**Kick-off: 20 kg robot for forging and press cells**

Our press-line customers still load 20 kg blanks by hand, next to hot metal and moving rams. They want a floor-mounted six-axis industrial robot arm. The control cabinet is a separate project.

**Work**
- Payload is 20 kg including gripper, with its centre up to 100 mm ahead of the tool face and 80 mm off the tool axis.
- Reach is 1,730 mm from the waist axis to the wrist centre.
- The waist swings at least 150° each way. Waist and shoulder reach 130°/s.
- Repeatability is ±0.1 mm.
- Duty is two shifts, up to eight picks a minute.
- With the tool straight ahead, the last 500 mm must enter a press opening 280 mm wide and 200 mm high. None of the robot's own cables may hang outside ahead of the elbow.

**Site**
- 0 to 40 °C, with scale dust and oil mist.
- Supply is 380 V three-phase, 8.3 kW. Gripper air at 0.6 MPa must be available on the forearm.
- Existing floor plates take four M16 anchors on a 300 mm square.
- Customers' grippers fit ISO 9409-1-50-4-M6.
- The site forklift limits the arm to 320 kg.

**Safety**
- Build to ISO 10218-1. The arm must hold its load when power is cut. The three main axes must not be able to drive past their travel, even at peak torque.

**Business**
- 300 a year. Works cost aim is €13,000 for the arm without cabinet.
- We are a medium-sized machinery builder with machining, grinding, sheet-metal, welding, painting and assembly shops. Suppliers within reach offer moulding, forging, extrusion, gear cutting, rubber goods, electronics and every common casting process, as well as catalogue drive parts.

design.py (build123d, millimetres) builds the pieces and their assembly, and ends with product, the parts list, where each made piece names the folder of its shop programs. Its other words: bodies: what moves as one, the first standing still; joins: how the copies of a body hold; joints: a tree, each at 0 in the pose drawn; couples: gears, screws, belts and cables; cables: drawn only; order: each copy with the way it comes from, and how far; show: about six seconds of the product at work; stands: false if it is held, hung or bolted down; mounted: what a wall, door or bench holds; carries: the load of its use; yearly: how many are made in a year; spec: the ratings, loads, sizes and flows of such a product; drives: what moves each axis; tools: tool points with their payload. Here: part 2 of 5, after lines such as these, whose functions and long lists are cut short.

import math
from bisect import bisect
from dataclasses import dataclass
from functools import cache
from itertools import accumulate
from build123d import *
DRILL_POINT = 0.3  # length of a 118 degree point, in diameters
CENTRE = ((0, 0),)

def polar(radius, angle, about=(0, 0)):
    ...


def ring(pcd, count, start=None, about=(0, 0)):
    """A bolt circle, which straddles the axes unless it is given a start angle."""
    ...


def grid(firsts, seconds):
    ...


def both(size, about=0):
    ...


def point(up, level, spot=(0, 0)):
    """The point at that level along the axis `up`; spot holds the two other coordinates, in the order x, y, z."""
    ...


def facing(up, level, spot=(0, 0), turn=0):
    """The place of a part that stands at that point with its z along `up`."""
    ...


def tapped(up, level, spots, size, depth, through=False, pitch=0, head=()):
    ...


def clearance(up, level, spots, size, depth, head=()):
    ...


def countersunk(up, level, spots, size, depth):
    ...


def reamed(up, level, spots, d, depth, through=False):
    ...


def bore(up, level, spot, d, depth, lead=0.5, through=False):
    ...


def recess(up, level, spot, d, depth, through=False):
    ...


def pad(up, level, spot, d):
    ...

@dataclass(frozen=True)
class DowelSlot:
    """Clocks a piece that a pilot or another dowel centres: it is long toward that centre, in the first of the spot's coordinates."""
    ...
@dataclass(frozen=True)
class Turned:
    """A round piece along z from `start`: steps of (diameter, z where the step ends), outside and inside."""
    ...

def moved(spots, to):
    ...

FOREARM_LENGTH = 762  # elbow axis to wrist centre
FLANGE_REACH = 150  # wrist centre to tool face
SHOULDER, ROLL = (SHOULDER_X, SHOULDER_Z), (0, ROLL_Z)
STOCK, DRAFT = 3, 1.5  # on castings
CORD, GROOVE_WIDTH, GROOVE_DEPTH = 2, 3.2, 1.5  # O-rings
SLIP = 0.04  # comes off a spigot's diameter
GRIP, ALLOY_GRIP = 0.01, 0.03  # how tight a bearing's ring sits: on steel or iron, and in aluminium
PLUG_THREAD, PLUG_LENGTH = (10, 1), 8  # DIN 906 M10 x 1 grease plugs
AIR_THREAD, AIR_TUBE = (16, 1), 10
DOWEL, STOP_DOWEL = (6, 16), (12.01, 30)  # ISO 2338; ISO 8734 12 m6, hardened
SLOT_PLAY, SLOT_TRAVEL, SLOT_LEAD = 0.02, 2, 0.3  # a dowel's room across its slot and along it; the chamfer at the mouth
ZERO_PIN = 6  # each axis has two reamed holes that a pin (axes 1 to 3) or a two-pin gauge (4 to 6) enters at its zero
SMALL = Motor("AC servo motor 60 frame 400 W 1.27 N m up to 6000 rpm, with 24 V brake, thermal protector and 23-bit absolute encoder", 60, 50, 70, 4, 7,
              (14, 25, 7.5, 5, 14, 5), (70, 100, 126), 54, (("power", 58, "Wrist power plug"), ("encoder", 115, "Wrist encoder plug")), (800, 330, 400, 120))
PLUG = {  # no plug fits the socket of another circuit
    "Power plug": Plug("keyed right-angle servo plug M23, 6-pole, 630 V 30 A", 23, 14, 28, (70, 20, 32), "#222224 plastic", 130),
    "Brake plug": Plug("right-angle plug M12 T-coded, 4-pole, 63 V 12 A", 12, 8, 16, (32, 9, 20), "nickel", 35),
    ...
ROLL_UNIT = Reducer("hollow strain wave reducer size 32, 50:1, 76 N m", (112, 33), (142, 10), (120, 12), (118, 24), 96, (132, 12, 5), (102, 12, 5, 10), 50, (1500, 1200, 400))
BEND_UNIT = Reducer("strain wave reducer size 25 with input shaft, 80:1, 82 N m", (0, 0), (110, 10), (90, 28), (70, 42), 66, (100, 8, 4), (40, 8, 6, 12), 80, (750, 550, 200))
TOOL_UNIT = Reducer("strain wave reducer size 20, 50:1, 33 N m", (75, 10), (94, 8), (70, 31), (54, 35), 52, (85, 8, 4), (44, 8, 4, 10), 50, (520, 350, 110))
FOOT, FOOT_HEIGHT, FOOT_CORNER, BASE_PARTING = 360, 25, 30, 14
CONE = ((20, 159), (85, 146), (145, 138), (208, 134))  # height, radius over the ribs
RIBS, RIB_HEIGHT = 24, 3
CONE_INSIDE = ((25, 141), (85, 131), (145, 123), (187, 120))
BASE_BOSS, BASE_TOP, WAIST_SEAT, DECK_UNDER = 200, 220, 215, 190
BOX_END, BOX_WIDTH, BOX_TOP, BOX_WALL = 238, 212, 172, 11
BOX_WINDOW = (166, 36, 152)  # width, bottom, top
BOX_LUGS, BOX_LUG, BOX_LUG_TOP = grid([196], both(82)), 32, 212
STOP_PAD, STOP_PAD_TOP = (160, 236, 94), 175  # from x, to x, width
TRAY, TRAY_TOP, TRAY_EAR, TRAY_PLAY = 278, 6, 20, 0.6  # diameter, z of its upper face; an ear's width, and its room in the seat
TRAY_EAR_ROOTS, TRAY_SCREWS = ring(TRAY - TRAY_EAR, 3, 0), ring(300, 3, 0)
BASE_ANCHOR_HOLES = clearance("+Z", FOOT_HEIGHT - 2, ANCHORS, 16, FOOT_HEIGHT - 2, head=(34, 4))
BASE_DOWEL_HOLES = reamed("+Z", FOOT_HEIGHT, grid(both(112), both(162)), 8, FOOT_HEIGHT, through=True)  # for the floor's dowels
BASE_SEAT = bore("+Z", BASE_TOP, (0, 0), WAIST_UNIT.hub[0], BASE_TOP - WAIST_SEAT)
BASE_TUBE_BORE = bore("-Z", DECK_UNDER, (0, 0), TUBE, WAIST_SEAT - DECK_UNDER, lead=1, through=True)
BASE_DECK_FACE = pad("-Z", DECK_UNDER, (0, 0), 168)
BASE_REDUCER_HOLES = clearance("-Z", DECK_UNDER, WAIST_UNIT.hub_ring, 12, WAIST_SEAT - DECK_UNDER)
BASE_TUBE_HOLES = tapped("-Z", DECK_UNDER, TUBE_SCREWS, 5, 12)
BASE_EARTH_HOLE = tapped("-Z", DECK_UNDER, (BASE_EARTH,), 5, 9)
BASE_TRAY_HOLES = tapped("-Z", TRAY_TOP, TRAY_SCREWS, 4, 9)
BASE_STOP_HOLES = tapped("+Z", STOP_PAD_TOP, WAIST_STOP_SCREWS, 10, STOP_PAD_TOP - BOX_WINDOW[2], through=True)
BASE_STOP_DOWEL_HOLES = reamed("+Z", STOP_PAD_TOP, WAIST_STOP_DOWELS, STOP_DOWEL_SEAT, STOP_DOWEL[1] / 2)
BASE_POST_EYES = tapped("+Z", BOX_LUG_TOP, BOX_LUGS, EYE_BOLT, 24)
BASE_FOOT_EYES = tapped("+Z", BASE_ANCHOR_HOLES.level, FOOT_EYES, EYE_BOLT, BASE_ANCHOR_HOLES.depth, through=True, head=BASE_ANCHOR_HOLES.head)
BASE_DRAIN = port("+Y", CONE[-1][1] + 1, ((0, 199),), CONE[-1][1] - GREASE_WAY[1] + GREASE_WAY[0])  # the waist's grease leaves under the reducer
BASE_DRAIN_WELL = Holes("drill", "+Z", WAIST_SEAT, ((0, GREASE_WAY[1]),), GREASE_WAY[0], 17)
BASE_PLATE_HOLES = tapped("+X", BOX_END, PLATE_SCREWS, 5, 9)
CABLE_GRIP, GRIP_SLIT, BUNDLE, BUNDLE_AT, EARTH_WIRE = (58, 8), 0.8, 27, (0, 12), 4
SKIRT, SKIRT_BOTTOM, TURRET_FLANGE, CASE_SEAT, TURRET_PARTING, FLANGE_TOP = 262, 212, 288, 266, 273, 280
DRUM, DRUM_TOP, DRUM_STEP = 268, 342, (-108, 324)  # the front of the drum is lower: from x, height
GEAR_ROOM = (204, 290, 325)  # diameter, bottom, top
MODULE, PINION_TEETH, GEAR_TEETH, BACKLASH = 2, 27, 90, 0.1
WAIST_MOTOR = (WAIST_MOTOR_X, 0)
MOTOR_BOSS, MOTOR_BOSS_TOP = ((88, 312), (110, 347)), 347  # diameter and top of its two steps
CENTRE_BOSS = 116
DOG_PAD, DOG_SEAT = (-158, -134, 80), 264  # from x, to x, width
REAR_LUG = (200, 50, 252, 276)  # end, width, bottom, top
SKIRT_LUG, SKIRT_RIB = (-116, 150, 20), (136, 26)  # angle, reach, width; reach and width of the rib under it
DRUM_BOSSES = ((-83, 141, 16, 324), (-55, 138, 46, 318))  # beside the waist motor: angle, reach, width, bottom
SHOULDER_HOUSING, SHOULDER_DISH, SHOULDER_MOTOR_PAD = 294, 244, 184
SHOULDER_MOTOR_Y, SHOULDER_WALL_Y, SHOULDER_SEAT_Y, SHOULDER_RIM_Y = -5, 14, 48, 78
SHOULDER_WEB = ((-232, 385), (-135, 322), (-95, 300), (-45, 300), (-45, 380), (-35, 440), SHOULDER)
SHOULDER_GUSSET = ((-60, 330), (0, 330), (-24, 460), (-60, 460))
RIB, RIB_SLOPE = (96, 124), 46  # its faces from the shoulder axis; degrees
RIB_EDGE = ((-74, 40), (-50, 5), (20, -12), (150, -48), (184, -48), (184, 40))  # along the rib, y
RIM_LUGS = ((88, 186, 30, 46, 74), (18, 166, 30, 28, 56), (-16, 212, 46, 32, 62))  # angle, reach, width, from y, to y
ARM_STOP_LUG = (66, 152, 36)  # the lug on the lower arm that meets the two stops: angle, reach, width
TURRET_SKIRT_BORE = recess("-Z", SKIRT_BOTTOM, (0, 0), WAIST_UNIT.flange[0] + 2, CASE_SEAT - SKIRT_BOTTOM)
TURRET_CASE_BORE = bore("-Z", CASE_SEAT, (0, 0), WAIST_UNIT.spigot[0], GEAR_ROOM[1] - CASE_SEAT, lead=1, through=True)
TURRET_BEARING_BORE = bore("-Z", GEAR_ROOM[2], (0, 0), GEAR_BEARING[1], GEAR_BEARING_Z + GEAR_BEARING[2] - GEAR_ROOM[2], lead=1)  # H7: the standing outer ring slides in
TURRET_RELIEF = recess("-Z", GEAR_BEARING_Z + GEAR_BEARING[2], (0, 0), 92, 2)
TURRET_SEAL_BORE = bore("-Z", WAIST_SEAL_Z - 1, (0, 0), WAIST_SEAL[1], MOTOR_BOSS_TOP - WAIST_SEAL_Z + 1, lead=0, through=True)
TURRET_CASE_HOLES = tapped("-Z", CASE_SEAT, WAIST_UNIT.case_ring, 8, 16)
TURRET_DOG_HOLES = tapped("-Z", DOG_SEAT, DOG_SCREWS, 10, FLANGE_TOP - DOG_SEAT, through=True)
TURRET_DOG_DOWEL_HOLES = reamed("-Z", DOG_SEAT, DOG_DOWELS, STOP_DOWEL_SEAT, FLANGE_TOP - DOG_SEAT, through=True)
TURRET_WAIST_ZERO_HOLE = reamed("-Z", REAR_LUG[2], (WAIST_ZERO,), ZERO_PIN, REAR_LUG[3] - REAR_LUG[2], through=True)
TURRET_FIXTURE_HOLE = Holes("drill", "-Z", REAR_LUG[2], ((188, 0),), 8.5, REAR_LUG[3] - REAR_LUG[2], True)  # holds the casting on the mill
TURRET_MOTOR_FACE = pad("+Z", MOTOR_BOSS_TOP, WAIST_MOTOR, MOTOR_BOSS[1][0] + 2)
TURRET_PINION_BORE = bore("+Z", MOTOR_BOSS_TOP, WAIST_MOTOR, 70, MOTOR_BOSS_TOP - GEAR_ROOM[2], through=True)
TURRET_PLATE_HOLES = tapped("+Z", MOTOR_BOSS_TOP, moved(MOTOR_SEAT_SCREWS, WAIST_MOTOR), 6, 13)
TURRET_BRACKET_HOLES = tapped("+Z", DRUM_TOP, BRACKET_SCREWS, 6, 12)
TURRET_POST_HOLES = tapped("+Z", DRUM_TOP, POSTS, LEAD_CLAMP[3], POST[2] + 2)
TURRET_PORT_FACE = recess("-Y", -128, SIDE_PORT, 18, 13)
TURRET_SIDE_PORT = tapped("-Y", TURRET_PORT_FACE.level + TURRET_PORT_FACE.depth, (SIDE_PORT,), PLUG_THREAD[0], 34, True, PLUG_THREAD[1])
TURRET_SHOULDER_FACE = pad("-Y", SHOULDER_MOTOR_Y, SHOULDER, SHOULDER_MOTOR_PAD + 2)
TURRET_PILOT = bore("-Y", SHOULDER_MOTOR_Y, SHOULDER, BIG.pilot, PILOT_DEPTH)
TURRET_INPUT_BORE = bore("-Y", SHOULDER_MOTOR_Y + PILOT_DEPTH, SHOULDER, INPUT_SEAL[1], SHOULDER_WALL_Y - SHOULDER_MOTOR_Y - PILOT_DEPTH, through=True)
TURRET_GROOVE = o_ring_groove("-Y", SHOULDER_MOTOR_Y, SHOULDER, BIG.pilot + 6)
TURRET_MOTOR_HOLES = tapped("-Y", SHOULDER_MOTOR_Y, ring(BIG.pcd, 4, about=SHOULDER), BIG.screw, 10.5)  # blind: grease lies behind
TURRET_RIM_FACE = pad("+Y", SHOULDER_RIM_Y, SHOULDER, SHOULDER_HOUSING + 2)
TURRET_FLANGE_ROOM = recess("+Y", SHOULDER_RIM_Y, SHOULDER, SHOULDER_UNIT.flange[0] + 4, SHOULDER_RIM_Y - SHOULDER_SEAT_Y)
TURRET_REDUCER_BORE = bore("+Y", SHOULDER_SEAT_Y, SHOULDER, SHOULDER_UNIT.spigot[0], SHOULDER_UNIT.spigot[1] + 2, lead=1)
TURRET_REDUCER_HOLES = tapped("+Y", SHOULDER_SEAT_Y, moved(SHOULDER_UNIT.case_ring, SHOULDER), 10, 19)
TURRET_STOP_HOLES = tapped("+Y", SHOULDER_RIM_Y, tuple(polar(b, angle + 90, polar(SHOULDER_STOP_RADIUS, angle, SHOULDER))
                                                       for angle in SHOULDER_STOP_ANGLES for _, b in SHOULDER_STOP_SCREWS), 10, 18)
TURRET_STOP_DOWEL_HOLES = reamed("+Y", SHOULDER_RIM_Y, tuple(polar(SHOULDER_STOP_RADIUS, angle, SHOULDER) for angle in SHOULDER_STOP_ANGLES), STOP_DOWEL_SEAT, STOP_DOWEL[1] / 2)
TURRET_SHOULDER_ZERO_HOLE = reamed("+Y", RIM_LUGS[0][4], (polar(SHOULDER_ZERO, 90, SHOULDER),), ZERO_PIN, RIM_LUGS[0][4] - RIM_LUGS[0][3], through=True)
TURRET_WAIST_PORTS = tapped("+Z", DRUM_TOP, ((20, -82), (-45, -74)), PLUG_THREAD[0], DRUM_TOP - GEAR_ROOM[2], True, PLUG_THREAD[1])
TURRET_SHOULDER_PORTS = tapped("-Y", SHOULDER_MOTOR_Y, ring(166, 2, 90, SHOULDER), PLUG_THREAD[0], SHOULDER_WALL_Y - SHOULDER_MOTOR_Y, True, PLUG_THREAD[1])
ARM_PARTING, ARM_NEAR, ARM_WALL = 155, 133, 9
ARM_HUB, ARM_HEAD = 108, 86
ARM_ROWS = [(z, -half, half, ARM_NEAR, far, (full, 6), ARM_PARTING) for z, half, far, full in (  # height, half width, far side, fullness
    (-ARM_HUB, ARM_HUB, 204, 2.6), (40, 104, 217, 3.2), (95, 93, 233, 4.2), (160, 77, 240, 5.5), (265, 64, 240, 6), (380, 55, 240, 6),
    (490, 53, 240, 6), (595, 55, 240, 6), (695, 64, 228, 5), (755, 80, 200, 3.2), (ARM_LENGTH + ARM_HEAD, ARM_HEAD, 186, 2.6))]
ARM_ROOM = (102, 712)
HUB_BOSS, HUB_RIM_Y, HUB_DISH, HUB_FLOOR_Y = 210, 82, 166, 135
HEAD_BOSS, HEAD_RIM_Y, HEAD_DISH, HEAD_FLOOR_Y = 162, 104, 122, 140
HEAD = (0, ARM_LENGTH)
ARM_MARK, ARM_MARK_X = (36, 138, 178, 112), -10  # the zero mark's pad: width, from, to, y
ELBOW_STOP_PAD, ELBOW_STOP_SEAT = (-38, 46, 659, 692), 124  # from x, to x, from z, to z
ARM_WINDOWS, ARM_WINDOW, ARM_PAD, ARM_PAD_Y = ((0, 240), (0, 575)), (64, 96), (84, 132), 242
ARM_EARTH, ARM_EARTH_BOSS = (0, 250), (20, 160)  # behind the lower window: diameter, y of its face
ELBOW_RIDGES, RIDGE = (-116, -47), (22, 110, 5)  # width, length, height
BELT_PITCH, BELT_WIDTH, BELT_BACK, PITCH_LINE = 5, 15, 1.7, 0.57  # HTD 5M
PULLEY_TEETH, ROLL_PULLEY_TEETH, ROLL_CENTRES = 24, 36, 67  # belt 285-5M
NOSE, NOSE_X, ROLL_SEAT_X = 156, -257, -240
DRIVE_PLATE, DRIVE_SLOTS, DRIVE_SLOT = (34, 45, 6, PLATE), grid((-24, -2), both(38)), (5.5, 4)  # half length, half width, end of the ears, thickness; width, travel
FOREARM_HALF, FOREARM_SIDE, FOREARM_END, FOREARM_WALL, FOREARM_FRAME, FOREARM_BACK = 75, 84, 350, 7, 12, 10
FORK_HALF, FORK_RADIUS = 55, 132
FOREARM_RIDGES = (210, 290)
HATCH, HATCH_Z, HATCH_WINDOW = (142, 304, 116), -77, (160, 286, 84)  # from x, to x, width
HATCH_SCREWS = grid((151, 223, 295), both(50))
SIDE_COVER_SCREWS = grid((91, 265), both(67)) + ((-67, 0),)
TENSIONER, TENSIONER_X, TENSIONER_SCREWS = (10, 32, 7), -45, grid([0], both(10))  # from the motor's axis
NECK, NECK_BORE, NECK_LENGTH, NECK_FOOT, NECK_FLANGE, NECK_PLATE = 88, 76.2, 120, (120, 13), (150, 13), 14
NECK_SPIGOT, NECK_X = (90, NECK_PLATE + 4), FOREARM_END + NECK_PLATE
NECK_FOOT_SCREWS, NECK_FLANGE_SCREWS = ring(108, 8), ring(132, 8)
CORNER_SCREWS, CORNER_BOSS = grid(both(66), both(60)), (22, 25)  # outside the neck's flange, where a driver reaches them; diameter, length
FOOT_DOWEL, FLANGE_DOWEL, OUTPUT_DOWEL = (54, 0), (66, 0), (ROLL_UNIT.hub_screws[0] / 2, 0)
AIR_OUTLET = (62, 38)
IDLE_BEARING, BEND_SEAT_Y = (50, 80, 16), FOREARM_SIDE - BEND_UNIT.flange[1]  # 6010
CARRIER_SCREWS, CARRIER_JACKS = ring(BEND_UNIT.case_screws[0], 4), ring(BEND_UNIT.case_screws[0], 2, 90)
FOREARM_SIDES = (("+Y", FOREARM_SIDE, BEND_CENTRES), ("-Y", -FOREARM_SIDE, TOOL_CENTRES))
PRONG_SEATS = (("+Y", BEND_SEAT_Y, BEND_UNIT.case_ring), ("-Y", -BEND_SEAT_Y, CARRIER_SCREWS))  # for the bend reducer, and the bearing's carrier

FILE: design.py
FOREARM_FLANGE_ROOMS = [recess(up, y, (0, 0), BEND_UNIT.flange[0] + 1, BEND_UNIT.flange[1]) for up, y, _ in FOREARM_SIDES]
FOREARM_PRONG_BORES = [bore(up, y, (0, 0), BEND_UNIT.nose[0], BEND_SEAT_Y - FORK_HALF, through=True) for up, y, _ in PRONG_SEATS]
FOREARM_PRONG_HOLES = [tapped(up, y, spots, 4, 12) for up, y, spots in PRONG_SEATS]
FOREARM_COVER_HOLES = [tapped(up, y, SIDE_COVER_SCREWS, 4, 8.5) for up, y, _ in FOREARM_SIDES]
FOREARM_PLATE_HOLES = [tapped(up, y, moved(DRIVE_SLOTS, (x, 0)), 5, FOREARM_FRAME, through=True) for up, y, x in FOREARM_SIDES]
FOREARM_TENSIONER_HOLES = [tapped(up, y, moved(TENSIONER_SCREWS, (x + TENSIONER_X, 0)), 4, 8) for up, y, x in FOREARM_SIDES]
FOREARM_NECK_BORE = bore("+X", FOREARM_END, (0, 0), NECK_SPIGOT[0], FOREARM_BACK, through=True)
FOREARM_NECK_HOLES = tapped("+X", FOREARM_END, CORNER_SCREWS, 8, 18)
FOREARM_DOWEL_HOLE = reamed("+X", FOREARM_END, (FOOT_DOWEL,), DOWEL[0], FOREARM_BACK, through=True)
FOREARM_AIR_HOLE = tapped("+X", FOREARM_END, (AIR_OUTLET,), AIR_THREAD[0], FOREARM_BACK, True, AIR_THREAD[1])
FOREARM_ZERO_HOLE = reamed("-X", -FOREARM_HALF - 0.5, ((-FORK_HALF - 7, 0),), ZERO_PIN, 7)
FOREARM_HATCH_HOLES = tapped("-Z", HATCH_Z, HATCH_SCREWS, 4, FOREARM_WALL - FOREARM_HALF - HATCH_Z, through=True)
FOREARM_RIDGE_HOLES = tapped("+Z", FOREARM_HALF + RIDGE[2], grid(FOREARM_RIDGES, both(30)), 6, RIDGE[2] + FOREARM_WALL, through=True)

SIDE_COVER_END, SIDE_COVER_RIM, SIDE_COVER_BAND, SIDE_COVER_CROWN, SIDE_COVER_WALL = 342, 8, 8, (29, 34), 4  # crown: inset, height
SCALLOPS, SCALLOP_FLOOR = ((12.7, 12.7, 12.7, 12.7, 19.05), (-90, 90, -90, 90, 180)), 8  # round each screw: width, and the way it opens
SIDE_COVER_HOLES = clearance("+Z", SCALLOP_FLOOR, SIDE_COVER_SCREWS, 4, SCALLOP_FLOOR)

# A rubber disc against a shoulder in the neck grips the air tube and four couplers, at which the forearm's own leads unplug
NECK_GRIP, NECK_GRIP_SEAT = (81.5, CABLE_GRIP[1]), (80, 48)  # diameter, thickness; bore, z of the shoulder
NECK_LEAD_AT = {("bend", "power"): (11, 19), ("bend", "encoder"): (-12, 18), ("tool", "power"): (10, -20), ("tool", "encoder"): (-13, -17)}
COUPLER, COUPLER_Z = {use: PLUG[plug].body for use, _, plug in SMALL.sockets}, (2, 66)  # each passes through the cable sleeve
NECK_BODY = Turned(-NECK_SPIGOT[1], ((NECK_SPIGOT[0] - SLIP, 0), (NECK_FOOT[0], NECK_LENGTH - NECK_FLANGE[1]), (NECK_FLANGE[0], NECK_LENGTH)),
                   (NECK_GRIP_SEAT, (NECK_BORE, NECK_LENGTH - 9), (78, NECK_LENGTH)), lead=0.5)
NECK_WAIST = (NECK, NECK_FOOT[1], NECK_LENGTH - NECK_FLANGE[1], 4)  # diameter, from, to, root radius
NECK_FOOT_THREADS = tapped("-Z", 0, NECK_FOOT_SCREWS, 6, NECK_FOOT[1], through=True)
NECK_DOWEL_HOLE = reamed("-Z", 0, (FOOT_DOWEL,), DOWEL[0], NECK_FOOT[1], through=True)
NECK_DOWEL_SLOT = DowelSlot("+Z", NECK_LENGTH, FLANGE_DOWEL, DOWEL)
NECK_PLATE_BORE = bore("+Z", 0, (0, 0), NECK_SPIGOT[0], NECK_PLATE, through=True)
NECK_PLATE_HOLES = clearance("-Z", 6.5 - NECK_PLATE, NECK_FOOT_SCREWS, 6, NECK_PLATE - 6.5, head=(11, 6.5))
NECK_PLATE_CORNER_HOLES = clearance("+Z", 0, CORNER_SCREWS, 8, NECK_PLATE)
NECK_PLATE_DOWEL_HOLE = reamed("+Z", 0, (FOOT_DOWEL,), DOWEL[0], NECK_PLATE, through=True)
NECK_PLATE_AIR_HOLE = recess("+Z", 0, AIR_OUTLET, 24, NECK_PLATE, through=True)
NECK_FLANGE_HOLES = clearance("-Z", NECK_LENGTH - NECK_FLANGE[1], NECK_FLANGE_SCREWS, 6, NECK_FLANGE[1])
ROLL_FACE = FOREARM_LENGTH + ROLL_SEAT_X - ROLL_UNIT.hub[1] - NECK_X  # the reducer's output, along the neck
ROLL_PILOT, SLEEVE = (60, 4), (31.75, 25.4, 122)  # the cable sleeve: outside, bore, length
SLEEVE_COLLAR, COLLAR_Z = (42, 3), ROLL_FACE - ROLL_PILOT[1] - 3.3  # its collar is shut in between the flange and the reducer
ROLL_FLANGE = Turned(NECK_LENGTH - 8, ((78 - SLIP, NECK_LENGTH), (NECK_FLANGE[0], ROLL_FACE)), ((SLEEVE[0] - 0.08, COLLAR_Z), (ROLL_PILOT[0], ROLL_FACE)))
SLEEVE_END = ROLL_FLANGE.start + SLEEVE[2]
CABLE_SLEEVE = Turned(ROLL_FLANGE.start, ((SLEEVE[0], COLLAR_Z), (SLEEVE_COLLAR[0], COLLAR_Z + SLEEVE_COLLAR[1]), (SLEEVE[0], SLEEVE_END)), ((SLEEVE[1], SLEEVE_END),), lead=0.8)
ROLL_FLANGE_HOLES = clearance("-Z", NECK_LENGTH + 5.5, ROLL_UNIT.hub_ring, 5, ROLL_FACE - NECK_LENGTH - 5.5, head=(9.5, 5.5))
ROLL_FLANGE_THREADS = tapped("-Z", NECK_LENGTH, NECK_FLANGE_SCREWS, 6, ROLL_FACE - NECK_LENGTH, through=True)
ROLL_FLANGE_DOWEL_HOLE = reamed("-Z", NECK_LENGTH, (FLANGE_DOWEL,), DOWEL[0], ROLL_FACE - NECK_LENGTH, through=True)
ROLL_FLANGE_SLOT = DowelSlot("+Z", ROLL_FACE, OUTPUT_DOWEL, DOWEL)
ROLL_FLANGE_ZERO_HOLE = reamed("+Y", NECK_FLANGE[0] / 2, ((0, (NECK_LENGTH + ROLL_FACE) / 2),), ZERO_PIN, 7)

# Pulleys: z = 0 at the motor's collar
PULLEY_LENGTH, PULLEY_RIM, TOOTH_GAP = 18, (3.5, 1.5), (3.2, 2.2)  # rim: height over the teeth, thickness; gap: width, depth
PULLEY_TIP, ROLL_PULLEY_TIP = (round(teeth * BELT_PITCH / math.pi - 2 * PITCH_LINE, 2) for teeth in (PULLEY_TEETH, ROLL_PULLEY_TEETH))
PULLEY = Turned(0, ((44, PULLEY_RIM[1]), (PULLEY_TIP, PULLEY_LENGTH)), ((SMALL.shaft[0], PULLEY_LENGTH),), lead=0.3)
ROLL_INPUT, ROLL_PULLEY_RIM = (52, 36, -38), 5  # the roll reducer's hollow input: outside, bore, z of its end
# The roll belt runs between this pulley's rim in front and the motor pulley's rim behind, so both go in straight
ROLL_PULLEY = Turned(0, ((63, ROLL_PULLEY_RIM), (ROLL_PULLEY_TIP, ROLL_PULLEY_RIM + PULLEY_LENGTH)), ((ROLL_INPUT[1], ROLL_PULLEY_RIM + PULLEY_LENGTH),), lead=0.3)
ROLL_PULLEY_PILOT = bore("-Z", 0, (0, 0), ROLL_INPUT[0], 3, lead=0.3)
ROLL_PULLEY_HOLES = clearance("+Z", ROLL_PULLEY.end, ring(44, 4), 4, ROLL_PULLEY.end - ROLL_PULLEY_PILOT.depth)
PULLEY_DISC, SHAFT_WASHER = (44, 3.42), 24  # the washer is as thick as the disc
PULLEY_DISC_HOLE = countersunk("+Z", PULLEY_DISC[1], CENTRE, SMALL.shaft[5], PULLEY_DISC[1])
DRIVE_PLATE_BORE = bore("-Z", 0, (0, 0), SMALL.pilot, DRIVE_PLATE[3], through=True)
DRIVE_PLATE_THREADS = tapped("-Z", 0, ring(SMALL.pcd, 4), SMALL.screw, DRIVE_PLATE[3], through=True)
TENSIONER_HOLES = clearance("+Z", TENSIONER[2], TENSIONER_SCREWS, 4, TENSIONER[2])
TENSIONER_THREAD = tapped("-X", -TENSIONER[0] / 2, ((0, TENSIONER[2] / 2),), 3, TENSIONER[0], through=True)

WRIST_RADIUS, WRIST_HALF, WRIST_NOSE, WRIST_BLOCK, WRIST_LIP = 75, 52, 100, 96, (100, 12)
WRIST_ROOM = (64, -40, 30, -40, 38)  # radius, from y, to y, from z, to z
WRIST_WINDOW = (66, 52)
CAP_SCREWS, CAP_RADIUS, CAP_CENTRE, CAP_HALF, CAP_WALL = grid(both(38), both(31)), 52, 70, 44, 5
CAP_HOLES = clearance("+Z", 94, CAP_SCREWS, 4, 94 - WRIST_HALF, head=(8, 20))

# The two bevel cartridges: z runs out from the wrist centre
BEVEL, SPIRAL = (2, 20, 9, 37, 32), 35  # module, teeth, face width, mounting distance, hub; they run in oil
MESHING_LEAD = 200  # the second gear winds into mesh on this lead
BEVEL_BEARING, BEVEL_BEARINGS_Z, LOCK_NUT = (17, 35, 10), (42, 72), (17, 1, 28, 5)  # 6003; KM3
SPACER_Z = BEVEL_BEARINGS_Z[0] + BEVEL_BEARING[2]
SPACER = (BEVEL_BEARING[0], 20, BEVEL_BEARINGS_Z[1] - SPACER_Z)  # the nut clamps both inner rings through it, and the lip seal runs on it
BEVEL_SEAL, BEVEL_SEAL_Z = (SPACER[1], 30, 7), 60
SHIM = 0.46  # under each cartridge; a thinner or thicker one sets the mesh
CARTRIDGE_FLANGE, CARTRIDGE_PILOT, CARTRIDGE_END, CARTRIDGE_SCREWS = (74, 7.5), 52, BEVEL_BEARINGS_Z[1] + BEVEL_BEARING[2], ring(63, 6, 0)
CARTRIDGE_SEAT, IDLE_BEARING_Z, FLOAT = WRIST_HALF + SHIM, CARTRIDGE_END - IDLE_BEARING[2], 2  # the wrist bearing's inner ring floats on its journal
CARTRIDGE = Turned(BEVEL_BEARINGS_Z[0], ((CARTRIDGE_PILOT - SLIP, CARTRIDGE_SEAT), (CARTRIDGE_FLANGE[0], CARTRIDGE_SEAT + CARTRIDGE_FLANGE[1]),
                                         (55, IDLE_BEARING_Z - FLOAT), (IDLE_BEARING[0] - 0.02, CARTRIDGE_END)),
                   ((BEVEL_BEARING[1], SPACER_Z), (BEVEL_SEAL[1], BEVEL_SEAL_Z), (27, BEVEL_BEARINGS_Z[1]), (BEVEL_BEARING[1], CARTRIDGE_END)))
CARTRIDGE_GROOVE = (CARTRIDGE_PILOT - 2 * GROOVE_DEPTH, 45, 48)
CARTRIDGE_HOLES = clearance("+Z", CARTRIDGE_SEAT + 3.5, CARTRIDGE_SCREWS, 4, 3.5, head=(7.5, 4))
# The wrist bearing is shut in between this carrier's outer lip and the cartridge's shoulder; two jack screws draw the carrier out of the prong
CARRIER = Turned(IDLE_BEARING_Z - 4, ((BEND_UNIT.nose[0] - SLIP, BEND_SEAT_Y), (BEND_UNIT.flange[0], FOREARM_SIDE)), ((IDLE_BEARING[1] - ALLOY_GRIP, CARTRIDGE_END), (74, FOREARM_SIDE)))
CARRIER_HOLES = clearance("+Z", FOREARM_SIDE, CARRIER_SCREWS, 4, BEND_UNIT.flange[1])
CARRIER_THREADS = tapped("+Z", FOREARM_SIDE, CARRIER_JACKS, 4, BEND_UNIT.flange[1], through=True)
SHAFT_COLLAR, SHAFT_END = FOREARM_SIDE + SMALL.shaft[2], FOREARM_SIDE + SMALL.shaft[1]
BEVEL_SHAFT = Turned(16, ((SMALL.shaft[0] - 0.02, BEVEL[3]), (22, BEVEL_BEARINGS_Z[0]), (BEVEL_BEARING[0] + GRIP, CARTRIDGE_END),
                          (LOCK_NUT[0], SHAFT_COLLAR), (SMALL.shaft[0] - 0.02, SHAFT_END)))
SHAFT_RELIEF = (15.4, CARTRIDGE_END - 1.5, CARTRIDGE_END + 0.5)  # diameter, from, to
SHAFT_KEY = (SMALL.shaft[3], 12, (SHAFT_COLLAR + SHAFT_END) / 2, 3)  # DIN 6885: width, length, middle, depth
KEYSEAT = SHAFT_KEY[0] - 0.03  # P9
SHAFT_END_HOLE = tapped("+Z", SHAFT_END, CENTRE, 5, 10)
CROSS_PIN, CROSS_PIN_Z = (4, 30, 2.4), 31  # ISO 8752: diameter, length, bore
SHAFT_PIN_HOLE = reamed("+X", SMALL.shaft[0] / 2, ((0, CROSS_PIN_Z),), CROSS_PIN[0], SMALL.shaft[0], through=True)

BEND_FACE_Y = FOREARM_SIDE - BEND_UNIT.hub[1]
WRIST_REDUCER_SEAT = bore("+Y", WRIST_HALF, (0, 0), BEND_UNIT.hub[0], WRIST_HALF - BEND_FACE_Y)
WRIST_INNER_FACE = pad("-Y", WRIST_ROOM[2] + 2, (0, 0), CARTRIDGE_PILOT - 1)
WRIST_REDUCER_HOLES = clearance("-Y", WRIST_INNER_FACE.level, BEND_UNIT.hub_ring, 6, BEND_FACE_Y - WRIST_INNER_FACE.level)
WRIST_SIDE_BORE = bore("-Y", -WRIST_HALF, (0, 0), CARTRIDGE_PILOT, WRIST_HALF + WRIST_ROOM[1], lead=1, through=True)
WRIST_SIDE_HOLES = tapped("-Y", -WRIST_HALF, CARTRIDGE_SCREWS, 4, WRIST_HALF + WRIST_ROOM[1], through=True)
WRIST_NOSE_BORE = bore("-Z", -WRIST_NOSE, (0, 0), TOOL_UNIT.spigot[0], WRIST_NOSE - WRIST_HALF)
WRIST_WEB_BORE = bore("-Z", -WRIST_HALF, (0, 0), CARTRIDGE_PILOT, WRIST_HALF + WRIST_ROOM[3], lead=1, through=True)
WRIST_WEB_HOLES = tapped("-Z", -WRIST_HALF, CARTRIDGE_SCREWS, 4, WRIST_HALF + WRIST_ROOM[3], through=True)
WRIST_NOSE_HOLES = tapped("-Z", -WRIST_NOSE, TOOL_UNIT.case_ring, 4, 10)
WRIST_CAP_HOLES = tapped("+Z", WRIST_HALF, CAP_SCREWS, 4, 9.5)
WRIST_OIL_PORTS = tapped("+X", WRIST_RADIUS - 0.5, grid(both(18), [0]), PLUG_THREAD[0], WRIST_RADIUS - WRIST_ROOM[0], True, PLUG_THREAD[1])  # to fill or drain, and to vent
WRIST_ZERO_HOLES = (reamed("-X", 1 - WRIST_RADIUS, ((6 - WRIST_HALF, 0),), ZERO_PIN, 7),
                    reamed("+Y", WRIST_LIP[0] / 2, ((0, WRIST_LIP[1] / 2 - WRIST_NOSE),), ZERO_PIN, 7))

# Tool flange to ISO 9409-1-50-4-M6: z = 0 at the tool face, which looks toward -z
TOOL_FLANGE_LENGTH, TOOL_SEAT = 17, FLANGE_REACH - WRIST_NOSE - TOOL_UNIT.hub[1]
TOOL_FLANGE = Turned(0, ((63 - SLIP, 7), (72, TOOL_FLANGE_LENGTH)), ((31.5, 6), (20, TOOL_SEAT), (TOOL_UNIT.hub[0], TOOL_FLANGE_LENGTH)))
TOOL_THREADS = tapped("-Z", 0, ring(50, 4), 6, 10)
TOOL_DOWEL_HOLE = reamed("-Z", 0, ((25, 0),), 6, 7)
TOOL_FLANGE_HOLES = clearance("-Z", 5, TOOL_UNIT.hub_ring, 4, TOOL_SEAT - 5, head=(8, 5))
OUTPUT_PIN, OUTPUT_PIN_AT = (4, 10), (-TOOL_UNIT.hub_screws[0] / 2, 0)  # clocks the flange on the reducer
TOOL_PIN_SLOT = DowelSlot("+Z", TOOL_SEAT, OUTPUT_PIN_AT, OUTPUT_PIN)
TOOL_ZERO_HOLE = reamed("+Y", TOOL_FLANGE.outside[-1][0] / 2, ((0, 11),), ZERO_PIN, 6)


# ---------------------------------------------------------------- Sketches and features

def outline(points):
    """A polygon; a third number at a point rounds that corner."""
    with BuildSketch() as sketch:
        Polygon(*[p[:2] for p in points], align=None)
        for x, y, *radius in points:
            if radius and radius[0]:
                fillet(sketch.vertices().sort_by_distance((x, y, 0))[0], radius[0])
    return sketch.sketch


def box(a0, a1, b0, b1, corner=0):
    return outline([(a0, b0, corner), (a1, b0, corner), (a1, b1, corner), (a0, b1, corner)])


def panel(size, corner=0, at=(0, 0)):
    return box(*both(size[0] / 2, at[0]), *both(size[1] / 2, at[1]), corner)


def disc(d, at=(0, 0)):
    with BuildSketch() as sketch, Locations(at):
        Circle(d / 2)
    return sketch.sketch


def teardrop(a, ra, b, rb):
    """Two circles and the tangents between them."""
    heading = math.degrees(math.atan2(b[1] - a[1], b[0] - a[0]))
    side = math.degrees(math.acos((ra - rb) / math.dist(a, b)))
    ends = [polar(ra, heading + side, a), polar(ra, heading - side, a), polar(rb, heading - side, b), polar(rb, heading + side, b)]
    with BuildSketch() as sketch:
        with BuildLine():
            ThreePointArc(ends[0], polar(ra, heading + 180, a), ends[1])
            Line(ends[1], ends[2])
            ThreePointArc(ends[2], polar(rb, heading, b), ends[3])
            Line(ends[3], ends[0])
        make_face()
    return sketch.sketch


def spoke(angle, start, reach, width, corner, about=(0, 0)):
    """A lug that stands out from a centre at that angle."""
    return Pos(*about) * Rot(0, 0, angle) * outline([(start, -width / 2), (reach, -width / 2, corner), (reach, width / 2, corner), (start, width / 2)])


def mirrored(half):
    """An outline from its half above the first axis."""
    return outline([*half, *[(a, -b, *corner) for a, b, *corner in half[::-1]]])


def beside_radius(centre, angle, side, offset, spot):
    """A place on a face that runs beside the radius at that angle about a y axis, and looks toward rising (1) or falling (-1) angles; spot: radius, y."""
    return Pos(point("Y", 0, centre)) * Rot(0, -angle, 0) * facing("+Z" if side > 0 else "-Z", offset, spot, 90 - 90 * side)


def flank_at(radius, angle, offset):
    """The half width, at that radius, of a stop whose flank runs offset behind the radius at that angle."""
    return radius * math.tan(math.radians(angle)) - offset / math.cos(math.radians(angle))


def across(axis, level):
    """The plane square to an axis; its own x and y are the two other coordinates, in order."""
    return {"X": Plane.YZ.offset(level), "Y": Plane.XZ.offset(-level), "Z": Plane.XY.offset(level)}[axis]


def prism(sketch, axis, start, end, draft=0, mode=Mode.ADD):
    """Extrudes a sketch along an axis; with draft it narrows toward the end."""
    face = sketch.face()
    if draft:
        top = face.outer_wire().offset_2d(-abs(end - start) * math.tan(math.radians(draft)), kind=Kind.INTERSECTION)
        return loft([across(axis, start) * face, across(axis, end) * Face(top)], ruled=True, mode=mode)
    return extrude(across(axis, start) * face, amount=abs(end - start), dir=point(axis, end - start).normalized(), mode=mode)


def spin(points, axis="Z", spot=(0, 0), mode=Mode.ADD):
    """Revolves points (radius, level along the axis) about the axis through spot."""
    origin, out, along = point(axis, 0, spot), point(axis, 0, (1, 0)), point(axis, 1)
    return revolve(Plane(origin, x_dir=out, z_dir=out.cross(along)) * outline(points), Axis(origin, along), mode=mode)


def rod(d, start, end, axis="Z", spot=(0, 0), mode=Mode.ADD):
    return prism(disc(d, spot), axis, start, end, mode=mode)


def face_off(up, level):
    """Faces the whole piece at that level."""
    split(bisect_by=Plane(facing(up, level)), keep=Keep.BOTTOM)


def turn(piece):
    spin(piece.contour() + (piece.contour(inner=True)[::-1] if piece.inside else [(0, piece.end), (0, piece.start)]))


def hole_section(h):
    """Half of one hole: radius, and height above its level."""
    r = h.d / 2
    if h.kind == "pad":
        return [(0, 0), (r, 0), (r, h.depth), (0, h.depth)]
    if h.kind == "groove":
        return [(r + side * GROOVE_WIDTH / 2, z) for side, z in ((-1, 0), (1, 0), (1, -h.depth), (-1, -h.depth))]
    if h.head:
        mouth = [(0, h.head[1]), (h.head[0] / 2, h.head[1]), (h.head[0] / 2, 0), (r, 0)]
    else:
        mouth = [(0, 0), (r + h.lead, 0), (r, -h.lead)] if h.lead else [(0, 0.5), (r, 0.5)]
    if h.through or h.kind in ("bore", "recess"):
        floor = -h.depth - 0.5 * h.through
        return mouth + [(r, floor), (0, floor)]
    pilot = (h.d - {"tap": h.pitch, "ream": 0.2}.get(h.kind, 0)) / 2
    return mouth + [(r, -h.depth), (pilot, -h.depth)] * (pilot < r) + [(pilot, -h.drilled), (0, -h.drilled - 2 * DRILL_POINT * pilot)]


def machine(*features, at=Location()):
    """Cuts these holes, bores and pads from the piece that is being built."""
    for h in features:
        with BuildPart() as tool:
            spin(hole_section(h))
        with Locations(*[at * facing(h.up, h.level, spot) for spot in h.spots]):
            add(tool.part, mode=Mode.SUBTRACT)


def mill_slot(slot):
    """Cuts a dowel's slot, with its lead-in, from the piece that is being built."""
    with BuildPart() as tool:
        with BuildSketch(Plane.XY.offset(-SLOT_LEAD)):
            SlotCenterToCenter(SLOT_TRAVEL, slot.width + 4 * SLOT_LEAD)
        extrude(amount=3 * SLOT_LEAD)
        chamfer(tool.edges().group_by(Axis.Z)[0], 2 * SLOT_LEAD)
        extrude(tool.faces().sort_by(Axis.Z)[0], amount=slot.depth - SLOT_LEAD)
    with Locations(facing(slot.up, slot.level, slot.spot)):
        add(tool.part, mode=Mode.SUBTRACT)


def keyway(shaft, width):
    """How far from the axis a DIN 6885 keyway in a hub reaches."""
    return shaft / 2 + {5: 2.3, 6: 2.8}[width]


def flank(teeth, module, thinning):
    """One involute flank of a 20 degree tooth, from root to tip: radius and angle from the tooth's middle."""
    pitch = module * teeth / 2
    base, root, tip = pitch * math.cos(math.radians(20)), pitch - 1.25 * module, pitch + module
    involute = lambda r: math.tan(a := math.acos(min(base / r, 1))) - a
    half = (math.pi * module / 2 - thinning) / 2 / pitch + involute(pitch)
    return [(r, math.degrees(half - involute(r))) for r in (root + (tip - root) * k / 6 for k in range(7))]


def spur_outline(teeth):
    side = flank(teeth, MODULE, BACKLASH)
    (root, foot), (tip, land), step = side[0], side[-1], 360 / teeth
    with BuildSketch() as sketch:
        with BuildLine():
            for middle in (k * step for k in range(teeth)):
                Spline(*[polar(r, middle - a) for r, a in side])
                ThreePointArc(polar(tip, middle - land), polar(tip, middle), polar(tip, middle + land))
                Spline(*[polar(r, middle + a) for r, a in side[::-1]])
                ThreePointArc(polar(root, middle + foot), polar(root, middle + step / 2), polar(root, middle + step - foot))
        make_face()
    return sketch.sketch


# ---------------------------------------------------------------- Lofted bodies

def section(x, y0, y1, z0, z1, n, mid, slope, side):
    """The outline across X at x: y0 to y1 wide at height mid, z0 to z1 high. n: 2 an ellipse, 3 full, 6 nearly square; (above, below) if they differ. Both halves lean in from mid by slope, the draft."""
    y, half, edges = (y0 + y1) / 2, (y1 - y0) / 2, []
    for high, power in zip((z1 - mid, z0 - mid), n if isinstance(n, tuple) else (n, n)):
        if abs(high) < 1e-6:
            edges.append(Edge.make_line((x, y1, mid), (x, y0, mid)))
            continue
        lean = min(slope * abs(high), 0.6 * half)
        turns = [k * math.pi / 400 for k in range(401)]
        rise = [abs(math.sin(t)) ** (2 / power) if 0 < k < 400 else 0 for k, t in enumerate(turns)]
        fine = [Vector(x, y + (half - lean * r) * math.copysign(abs(math.cos(t)) ** (2 / power), math.cos(t)), mid + high * r) for t, r in zip(turns, rise)]
        run = [0, *accumulate((b - a).length for a, b in zip(fine, fine[1:]))]
        spots = [(bisect(run, s := run[-1] * k / 12) - 1, s) for k in range(1, 12)]
        points = [fine[0], *(fine[i] + (fine[i + 1] - fine[i]) * ((s - run[i]) / (run[i + 1] - run[i])) for i, s in spots), fine[-1]]
        ways = [Vector(0, -lean, way * high).normalized() * (run[-1] / 12) for way in (1, -1)]
        edges.append(Edge.make_spline(points, ways, parameters=list(range(13)), scale=False))
    return Wire([edges[side < 0], Edge.make_line((x, y0, mid), (x, y1, mid))] if side else edges)


def rounded(s, depth, how):
    """Rows that close the end s over depth: a "dome", a barrel about "y" or "z" (which narrows at its tip, for draft), or "flat" with an edge of that radius."""
    x, y0, y1, z0, z1, n, mid = s
    y, out = (y0 + y1) / 2, []
    for f in (0.12, 0.2, 0.3, 0.4, 0.5, 0.6, 0.7, 0.8, 0.87, 0.93, 0.97, 0.99, 1):
        fy, fz = {"dome": (f, f), "y": (1, f), "z": (f, 1 - (1 - f) ** 4 * 1.3), "flat": (1, 1)}[how]
        edge = abs(depth) * (1 - f) * (how == "flat")
        out.append((x + depth * (1 - math.sqrt(1 - f * f)), y + (y0 - y) * fy + edge, y + (y1 - y) * fy - edge, mid + (z0 - mid) * fz + edge, mid + (z1 - mid) * fz - edge, n, mid))
    return out


def even(rows):
    """Rows at even steps, on curves that pass through the given ones and never overshoot them: a loft through uneven sections bulges."""
    flat = [(*r[:5], *(r[5] if isinstance(r[5], tuple) else (r[5], r[5])), r[6]) for r in rows]
    steps = [math.hypot(b[0] - a[0], max(abs(v - u) for u, v in zip(a[1:5], b[1:5]))) for a, b in zip(flat, flat[1:])]
    rates = [[(v - u) / h for u, v in zip(a, b)] for a, b, h in zip(flat, flat[1:], steps)]
    slopes = [rates[0], *([2 * p * q / (p + q) if p * q > 0 else 0 for p, q in zip(a, b)] for a, b in zip(rates, rates[1:])), rates[-1]]
    out, count = [], min(max(round(sum(steps) / 15), 20), 40)
    for i in range(count):
        s, k = i * sum(steps) / (count - 1), 0
        while k < len(steps) - 1 and s > steps[k]:
            s, k = s - steps[k], k + 1
        t, h = s / steps[k], steps[k]
        r = [(1 + 2 * t) * (1 - t) ** 2 * a + t * (1 - t) ** 2 * h * p + t * t * (3 - 2 * t) * b + t * t * (t - 1) * h * q for a, b, p, q in zip(flat[k], flat[k + 1], slopes[k], slopes[k + 1])]
        out.append((*r[:5], (r[5], r[6]), r[7]))
    return out


def laid(rows, wall, start, end, past):
    rows = [(*r[:5], r[5] if len(r) > 5 else 2.5, r[6] if len(r) > 6 else (r[3] + r[4]) / 2) for r in rows]
    if wall:
        slope = lambda k, i: (rows[min(k + 1, len(rows) - 1)][i] - rows[max(k - 1, 0)][i]) / (rows[min(k + 1, len(rows) - 1)][0] - rows[max(k - 1, 0)][0])
        rows = [(r[0], *(r[i] + wall * math.hypot(1, slope(k, i)) * (1 if i % 2 else -1) for i in range(1, 5)), *r[5:]) for k, r in enumerate(rows)]
    for way, how in ((1, start), (-1, end)):
        first, rest = (rows[0], rows[1:]) if way > 0 else (rows[-1], rows[-2::-1])
        first = (first[0] + way * (wall if how else -past * bool(wall)), *first[1:])
        rows = ((rounded(first, way * max(how[0] - wall, 1), how[1]) if how else [first]) + rest)[::way]
    return even(rows)


def body(rows, wall=0.0, start=None, end=None, side=0, past=1.0, draft=1.5, at=Plane.XY):
    """A smooth solid along X through rows (x, y0, y1, z0, z1, n, mid); n and mid may be left off; mid = z0 (a flat bottom) is for solid bodies with square or dome ends only.
    start, end: (depth, "dome", "y", "z" or "flat") closes that end inside the first or last x, round or with an edge radius, and the next row lies further in than depth; None cuts it square and leaves it open.
    With wall: the room inside, which runs past an open end. side: 1 or -1 gives only what lies above or below mid; a room then reaches 1 past it, so that a half shell is the one less the other. at: where X, Y and Z lie."""
    rows = [(*r[:6], r[6] - side * bool(wall)) for r in laid(rows, wall, start, end, past)]
    near = [(rows[max(k - 1, 0)], rows[min(k + 1, len(rows) - 1)]) for k in range(len(rows))]
    steep = [min(math.hypot(1, max(abs(b[1] - a[1]), abs(b[2] - a[2])) / (b[0] - a[0])), 4) for a, b in near]
    return Solid.make_loft([at * section(*r, math.tan(math.radians(draft)) * s, side) for r, s in zip(rows, steep)])


# ---------------------------------------------------------------- Castings: the skin as cast, the cored room, then the machining

def ribbed_ring(radius):
    step = 360 / RIBS
    with BuildSketch() as sketch:
        with BuildLine():
            for k in range(RIBS):
                ThreePointArc(polar(radius - RIB_HEIGHT, (k - 0.5) * step), polar(radius, k * step), polar(radius - RIB_HEIGHT, (k + 0.5) * step))
        make_face()
    return sketch.sketch


def connector_box(end):
    with BuildPart() as shape:
        prism(box(100, end, *both(BOX_WIDTH / 2)), "Z", BASE_PARTING, BOX_TOP, DRAFT)
        fillet(shape.edges().group_by(Axis.Z)[-1], 6)
    return shape.part


@cache
def base_skin():
    with BuildPart() as rear_box:
        add(connector_box(BOX_END + 20))
        face_off("+X", BOX_END + STOCK)
    with BuildPart() as skin:
        foot = panel((FOOT, FOOT), FOOT_CORNER)
        prism(foot, "Z", BASE_PARTING, FOOT_HEIGHT, 2 * DRAFT)
        fillet(skin.edges().group_by(Axis.Z)[-1], 4)
        prism(foot, "Z", BASE_PARTING, -STOCK, 2 * DRAFT)
        loft([across("Z", z) * ribbed_ring(r) for z, r in CONE])
        prism(disc(BASE_BOSS), "Z", CONE[-1][0], BASE_TOP + STOCK, 2 * DRAFT)
        fillet(skin.edges().filter_by(lambda e: abs(e.length - math.pi * BASE_BOSS) < 1), 3)
        add(rear_box.part)
        for spot in BOX_LUGS:  # the two posts on the box
            prism(panel((BOX_LUG, BOX_LUG), 5, spot), "Z", BOX_TOP - 4, BOX_LUG_TOP + STOCK, DRAFT)
            fillet(skin.edges(Select.NEW), 2)
        prism(box(*STOP_PAD[:2], *both(STOP_PAD[2] / 2), 5), "Z", BOX_TOP - 2, STOP_PAD_TOP + STOCK, 2 * DRAFT)
    return skin.part

@cache
def base_room():
    (z0, r0), *between, (z1, r1) = CONE_INSIDE
    with BuildPart() as room:
        spin([(0, -STOCK), (r0 + 1, -STOCK), (r0, z0), *[(r, z, 100) for z, r in between], (r1, z1, 12), (0, z1)])
        half = BOX_WIDTH / 2 - BOX_WALL - 2
        prism(box(-half, half, BASE_PARTING + BOX_WALL + 3, BOX_WINDOW[2], 8), "X", 60, BOX_END - 14)  # its thick roof carries the stop
        prism(box(*both(BOX_WINDOW[0] / 2), *BOX_WINDOW[1:], 10), "X", BOX_END - 14, BOX_END + STOCK)
    return room.part


def tray_ears(width):
    return [teardrop(root, width / 2, screw, width / 2) for root, screw in zip(TRAY_EAR_ROOTS, TRAY_SCREWS)]


def make_base():
    with BuildPart() as base:
        add(base_skin())
        add(base_room(), mode=Mode.SUBTRACT)
        face_off("-Z", 0)
        face_off("+Z", BASE_TOP)
        face_off("+X", BOX_END)
        prism(box(STOP_PAD[0] - 1, BOX_END, *both(STOP_PAD[2] / 2 + 1)), "Z", STOP_PAD_TOP, STOP_PAD_TOP + STOCK, mode=Mode.SUBTRACT)
        machine(BASE_SEAT, BASE_DECK_FACE, BASE_TUBE_BORE, BASE_REDUCER_HOLES, BASE_TUBE_HOLES, BASE_EARTH_HOLE)
        for spot in BOX_LUGS:
            prism(panel((BOX_LUG, BOX_LUG), 0, spot), "Z", BOX_LUG_TOP, BOX_LUG_TOP + STOCK, mode=Mode.SUBTRACT)
        machine(BASE_ANCHOR_HOLES, BASE_DOWEL_HOLES, BASE_STOP_HOLES, BASE_STOP_DOWEL_HOLES, BASE_PLATE_HOLES)
        machine(BASE_POST_EYES, BASE_FOOT_EYES, BASE_DRAIN_WELL, BASE_DRAIN)
        for seat in tray_ears(TRAY_EAR + TRAY_PLAY):
            prism(seat, "Z", 0, TRAY_TOP, mode=Mode.SUBTRACT)
        machine(BASE_TRAY_HOLES)
    return base.part


@cache
def turret_skin():
    with BuildPart() as drum:
        spin([(0, SKIRT_BOTTOM - STOCK), (SKIRT / 2, SKIRT_BOTTOM - STOCK), (SKIRT / 2 + 1.5, CASE_SEAT, 3), (TURRET_FLANGE / 2, CASE_SEAT, 2),
              (TURRET_FLANGE / 2 + 0.5, TURRET_PARTING), (TURRET_FLANGE / 2, FLANGE_TOP, 1.5), (DRUM / 2, FLANGE_TOP, 4), (DRUM / 2 - 2, DRUM_TOP, 7),
              (CENTRE_BOSS / 2 + 1, DRUM_TOP, 2), (CENTRE_BOSS / 2, MOTOR_BOSS_TOP, 2), (0, MOTOR_BOSS_TOP)])
        x, z = DRUM_STEP
        prism(outline([(-DRUM, z), (x - 10, z, 12), (x + 10, DRUM_TOP + 2), (-DRUM, DRUM_TOP + 2)]), "Y", -DRUM, DRUM, mode=Mode.SUBTRACT)
    with BuildPart() as rib:
        extrude(outline([(*p, 60 * (p == RIB_EDGE[2])) for p in RIB_EDGE]), amount=RIB[1] - RIB[0])
        fillet(rib.edges().filter_by(lambda e: e.center().Y < 5 and e.bounding_box().size.Z < 1), 11)
    with BuildPart() as skin:
        add(drum.part)
        # The shoulder's round wall, with its raised dish and motor pad
        spin([(0, SHOULDER_MOTOR_Y - STOCK), (SHOULDER_MOTOR_PAD / 2 - 1, SHOULDER_MOTOR_Y - STOCK), (SHOULDER_MOTOR_PAD / 2, 0, 3), (SHOULDER_DISH / 2, 3, 10),
              (SHOULDER_DISH / 2 + 2, 22, 5), (SHOULDER_HOUSING / 2 - 1, 26, 16), (SHOULDER_HOUSING / 2, SHOULDER_RIM_Y + STOCK), (0, SHOULDER_RIM_Y + STOCK)], "Y", SHOULDER)
        prism(outline(SHOULDER_WEB), "Y", 28, SHOULDER_RIM_Y - 4)
        fillet(skin.edges(Select.LAST).filter_by(GeomType.LINE).filter_by(lambda e: e.center().X < -DRUM / 2 and e.center().Y > SHOULDER_RIM_Y - 5 and e.length > 30), 6)
        prism(outline(SHOULDER_GUSSET), "Y", 50, SHOULDER_RIM_Y - 6)
        along, out = polar(1, -RIB_SLOPE), polar(1, -RIB_SLOPE - 90)
        with Locations(Plane(point("Y", 0, polar(RIB[1], -RIB_SLOPE - 90, SHOULDER)), x_dir=point("Y", 0, along), z_dir=-point("Y", 0, out))):
            add(rib.part)
        for angle, reach, width, y0, y1 in RIM_LUGS:  # the zero pointer, and the two lugs behind it
            prism(spoke(angle, SHOULDER_HOUSING / 2 - 20, reach, width, 7, SHOULDER), "Y", y0, y1)
            fillet(skin.edges(Select.NEW), 5)
        (lower, step), (upper, top) = MOTOR_BOSS
        spin([(0, TURRET_PARTING + 2), (lower / 2, TURRET_PARTING + 2, 4), (lower / 2, step, 3), (upper / 2, step, 4), (upper / 2 - 1, top + STOCK), (0, top + STOCK)], "Z", WAIST_MOTOR)
        lugs = ((box(DOG_PAD[0], -120, *both(DOG_PAD[2] / 2), 6), DOG_SEAT - STOCK, FLANGE_TOP),
                (box(120, REAR_LUG[0] + STOCK, *both(REAR_LUG[1] / 2), 4), *REAR_LUG[2:]),
                (spoke(SKIRT_LUG[0], 120, *SKIRT_LUG[1:], 3), CASE_SEAT - 3, FLANGE_TOP + 10),
                (spoke(152, 120, TURRET_FLANGE / 2 + 10, 24, 4), CASE_SEAT + 2, FLANGE_TOP + 40))
        for shape, bottom, top in lugs:
            prism(shape, "Z", TURRET_PARTING, bottom, 2 * DRAFT)
            prism(shape, "Z", TURRET_PARTING, top, 2 * DRAFT)
        prism(spoke(SKIRT_LUG[0], 120, *SKIRT_RIB, 4), "Z", TURRET_PARTING, SKIRT_BOTTOM + 2, DRAFT)
        for angle, reach, width, bottom in DRUM_BOSSES:
            prism(spoke(angle, 112, reach, width, 6), "Z", bottom, DRUM_TOP, DRAFT)
    return skin.part


@cache
def turret_room():
    d, bottom, top = GEAR_ROOM
    with BuildPart() as room:
        spin([(0, bottom), (d / 2, bottom, 2), (d / 2, top, 6), (0, top)])
        spin([(0, bottom), (36, bottom, 4), (36, top), (0, top)], "Z", WAIST_MOTOR)
        spin([(0, SHOULDER_WALL_Y), (95, SHOULDER_WALL_Y, 3), (95, SHOULDER_WALL_Y + 8), (0, SHOULDER_WALL_Y + 8)], "Y", SHOULDER)
    return room.part


def make_turret():
    with BuildPart() as turret:
        add(turret_skin())
        add(turret_room(), mode=Mode.SUBTRACT)
        face_off("-Z", SKIRT_BOTTOM)
        face_off("+X", REAR_LUG[0])
        prism(box(DOG_PAD[0] - 1, DOG_PAD[1], *both(DOG_PAD[2] / 2 + 1)), "Z", DOG_SEAT - STOCK - 1, DOG_SEAT, mode=Mode.SUBTRACT)
        machine(TURRET_SKIRT_BORE, TURRET_CASE_BORE, TURRET_BEARING_BORE, TURRET_RELIEF, TURRET_SEAL_BORE, TURRET_CASE_HOLES, TURRET_FIXTURE_HOLE)
        machine(TURRET_DOG_HOLES, TURRET_DOG_DOWEL_HOLES, TURRET_WAIST_ZERO_HOLE, TURRET_SHOULDER_ZERO_HOLE)
        machine(TURRET_MOTOR_FACE, TURRET_PINION_BORE, TURRET_PLATE_HOLES, TURRET_BRACKET_HOLES, TURRET_POST_HOLES, TURRET_WAIST_PORTS, TURRET_PORT_FACE, TURRET_SIDE_PORT)
        machine(TURRET_SHOULDER_FACE, TURRET_PILOT, TURRET_INPUT_BORE, TURRET_GROOVE, TURRET_MOTOR_HOLES, TURRET_SHOULDER_PORTS)
        machine(TURRET_RIM_FACE, TURRET_FLANGE_ROOM, TURRET_REDUCER_BORE, TURRET_REDUCER_HOLES, TURRET_STOP_HOLES, TURRET_STOP_DOWEL_HOLES)
    return turret.part


ALONG_ARM = Plane((0, 0, 0), x_dir=(0, 0, 1), z_dir=(0, 1, 0))


@cache
def arm_skin():
    with BuildPart() as skin:
        add(body(ARM_ROWS, start=(ARM_HUB, "z"), end=(ARM_HEAD, "z"), draft=2, at=ALONG_ARM))
        for spot, boss, rim in (((0, 0), HUB_BOSS, HUB_RIM_Y), (HEAD, HEAD_BOSS, HEAD_RIM_Y)):
            prism(disc(boss, spot), "Y", ARM_PARTING - 3, rim - STOCK, DRAFT)
        angle, reach, width = ARM_STOP_LUG
        prism(spoke(angle, HUB_BOSS / 2 - 12, reach + 1, width + 2.5, 5), "Y", ARM_NEAR + 10, HUB_RIM_Y - STOCK, DRAFT)
        prism(box(*both(ARM_MARK[0] / 2, ARM_MARK_X), *ARM_MARK[1:3], 5), "Y", ARM_NEAR + 4, ARM_MARK[3], 2 * DRAFT)
        prism(box(*ELBOW_STOP_PAD, 6), "Y", ARM_NEAR + 6, ELBOW_STOP_SEAT - STOCK, 2 * DRAFT)
        for spot in ARM_WINDOWS:
            prism(panel((ARM_PAD[0] + 2, ARM_PAD[1] + 2), 11, spot), "Y", ARM_PAD_Y - 14, ARM_PAD_Y + STOCK, 2 * DRAFT)
        for spot, dish, floor in (((0, 0), HUB_DISH, HUB_FLOOR_Y), (HEAD, HEAD_DISH, HEAD_FLOOR_Y)):
            spin([(0, floor + STOCK), (dish / 2, floor + STOCK, 3), (dish / 2 + 5, ARM_PAD_Y + 5), (0, ARM_PAD_Y + 5)], "Y", spot, Mode.SUBTRACT)
    return skin.part


@cache
def arm_room():
    (start, *first), (end, *last) = ARM_ROWS[2], ARM_ROWS[-3]
    rows = [(ARM_ROOM[0] - ARM_WALL, *first), *ARM_ROWS[3:-3], (ARM_ROOM[1] + ARM_WALL, *last)]
    with BuildPart() as room:
        add(body(rows, ARM_WALL, start=(ARM_WALL + 12, "flat"), end=(ARM_WALL + 12, "flat"), at=ALONG_ARM))
        for spot in ARM_WINDOWS:
            prism(panel(ARM_WINDOW, 16, spot), "Y", ARM_PAD_Y - 30, ARM_PAD_Y + STOCK)
        prism(disc(ARM_EARTH_BOSS[0] + 2, ARM_EARTH), "Y", ARM_NEAR, ARM_EARTH_BOSS[1] + STOCK, DRAFT, Mode.SUBTRACT)
    return room.part
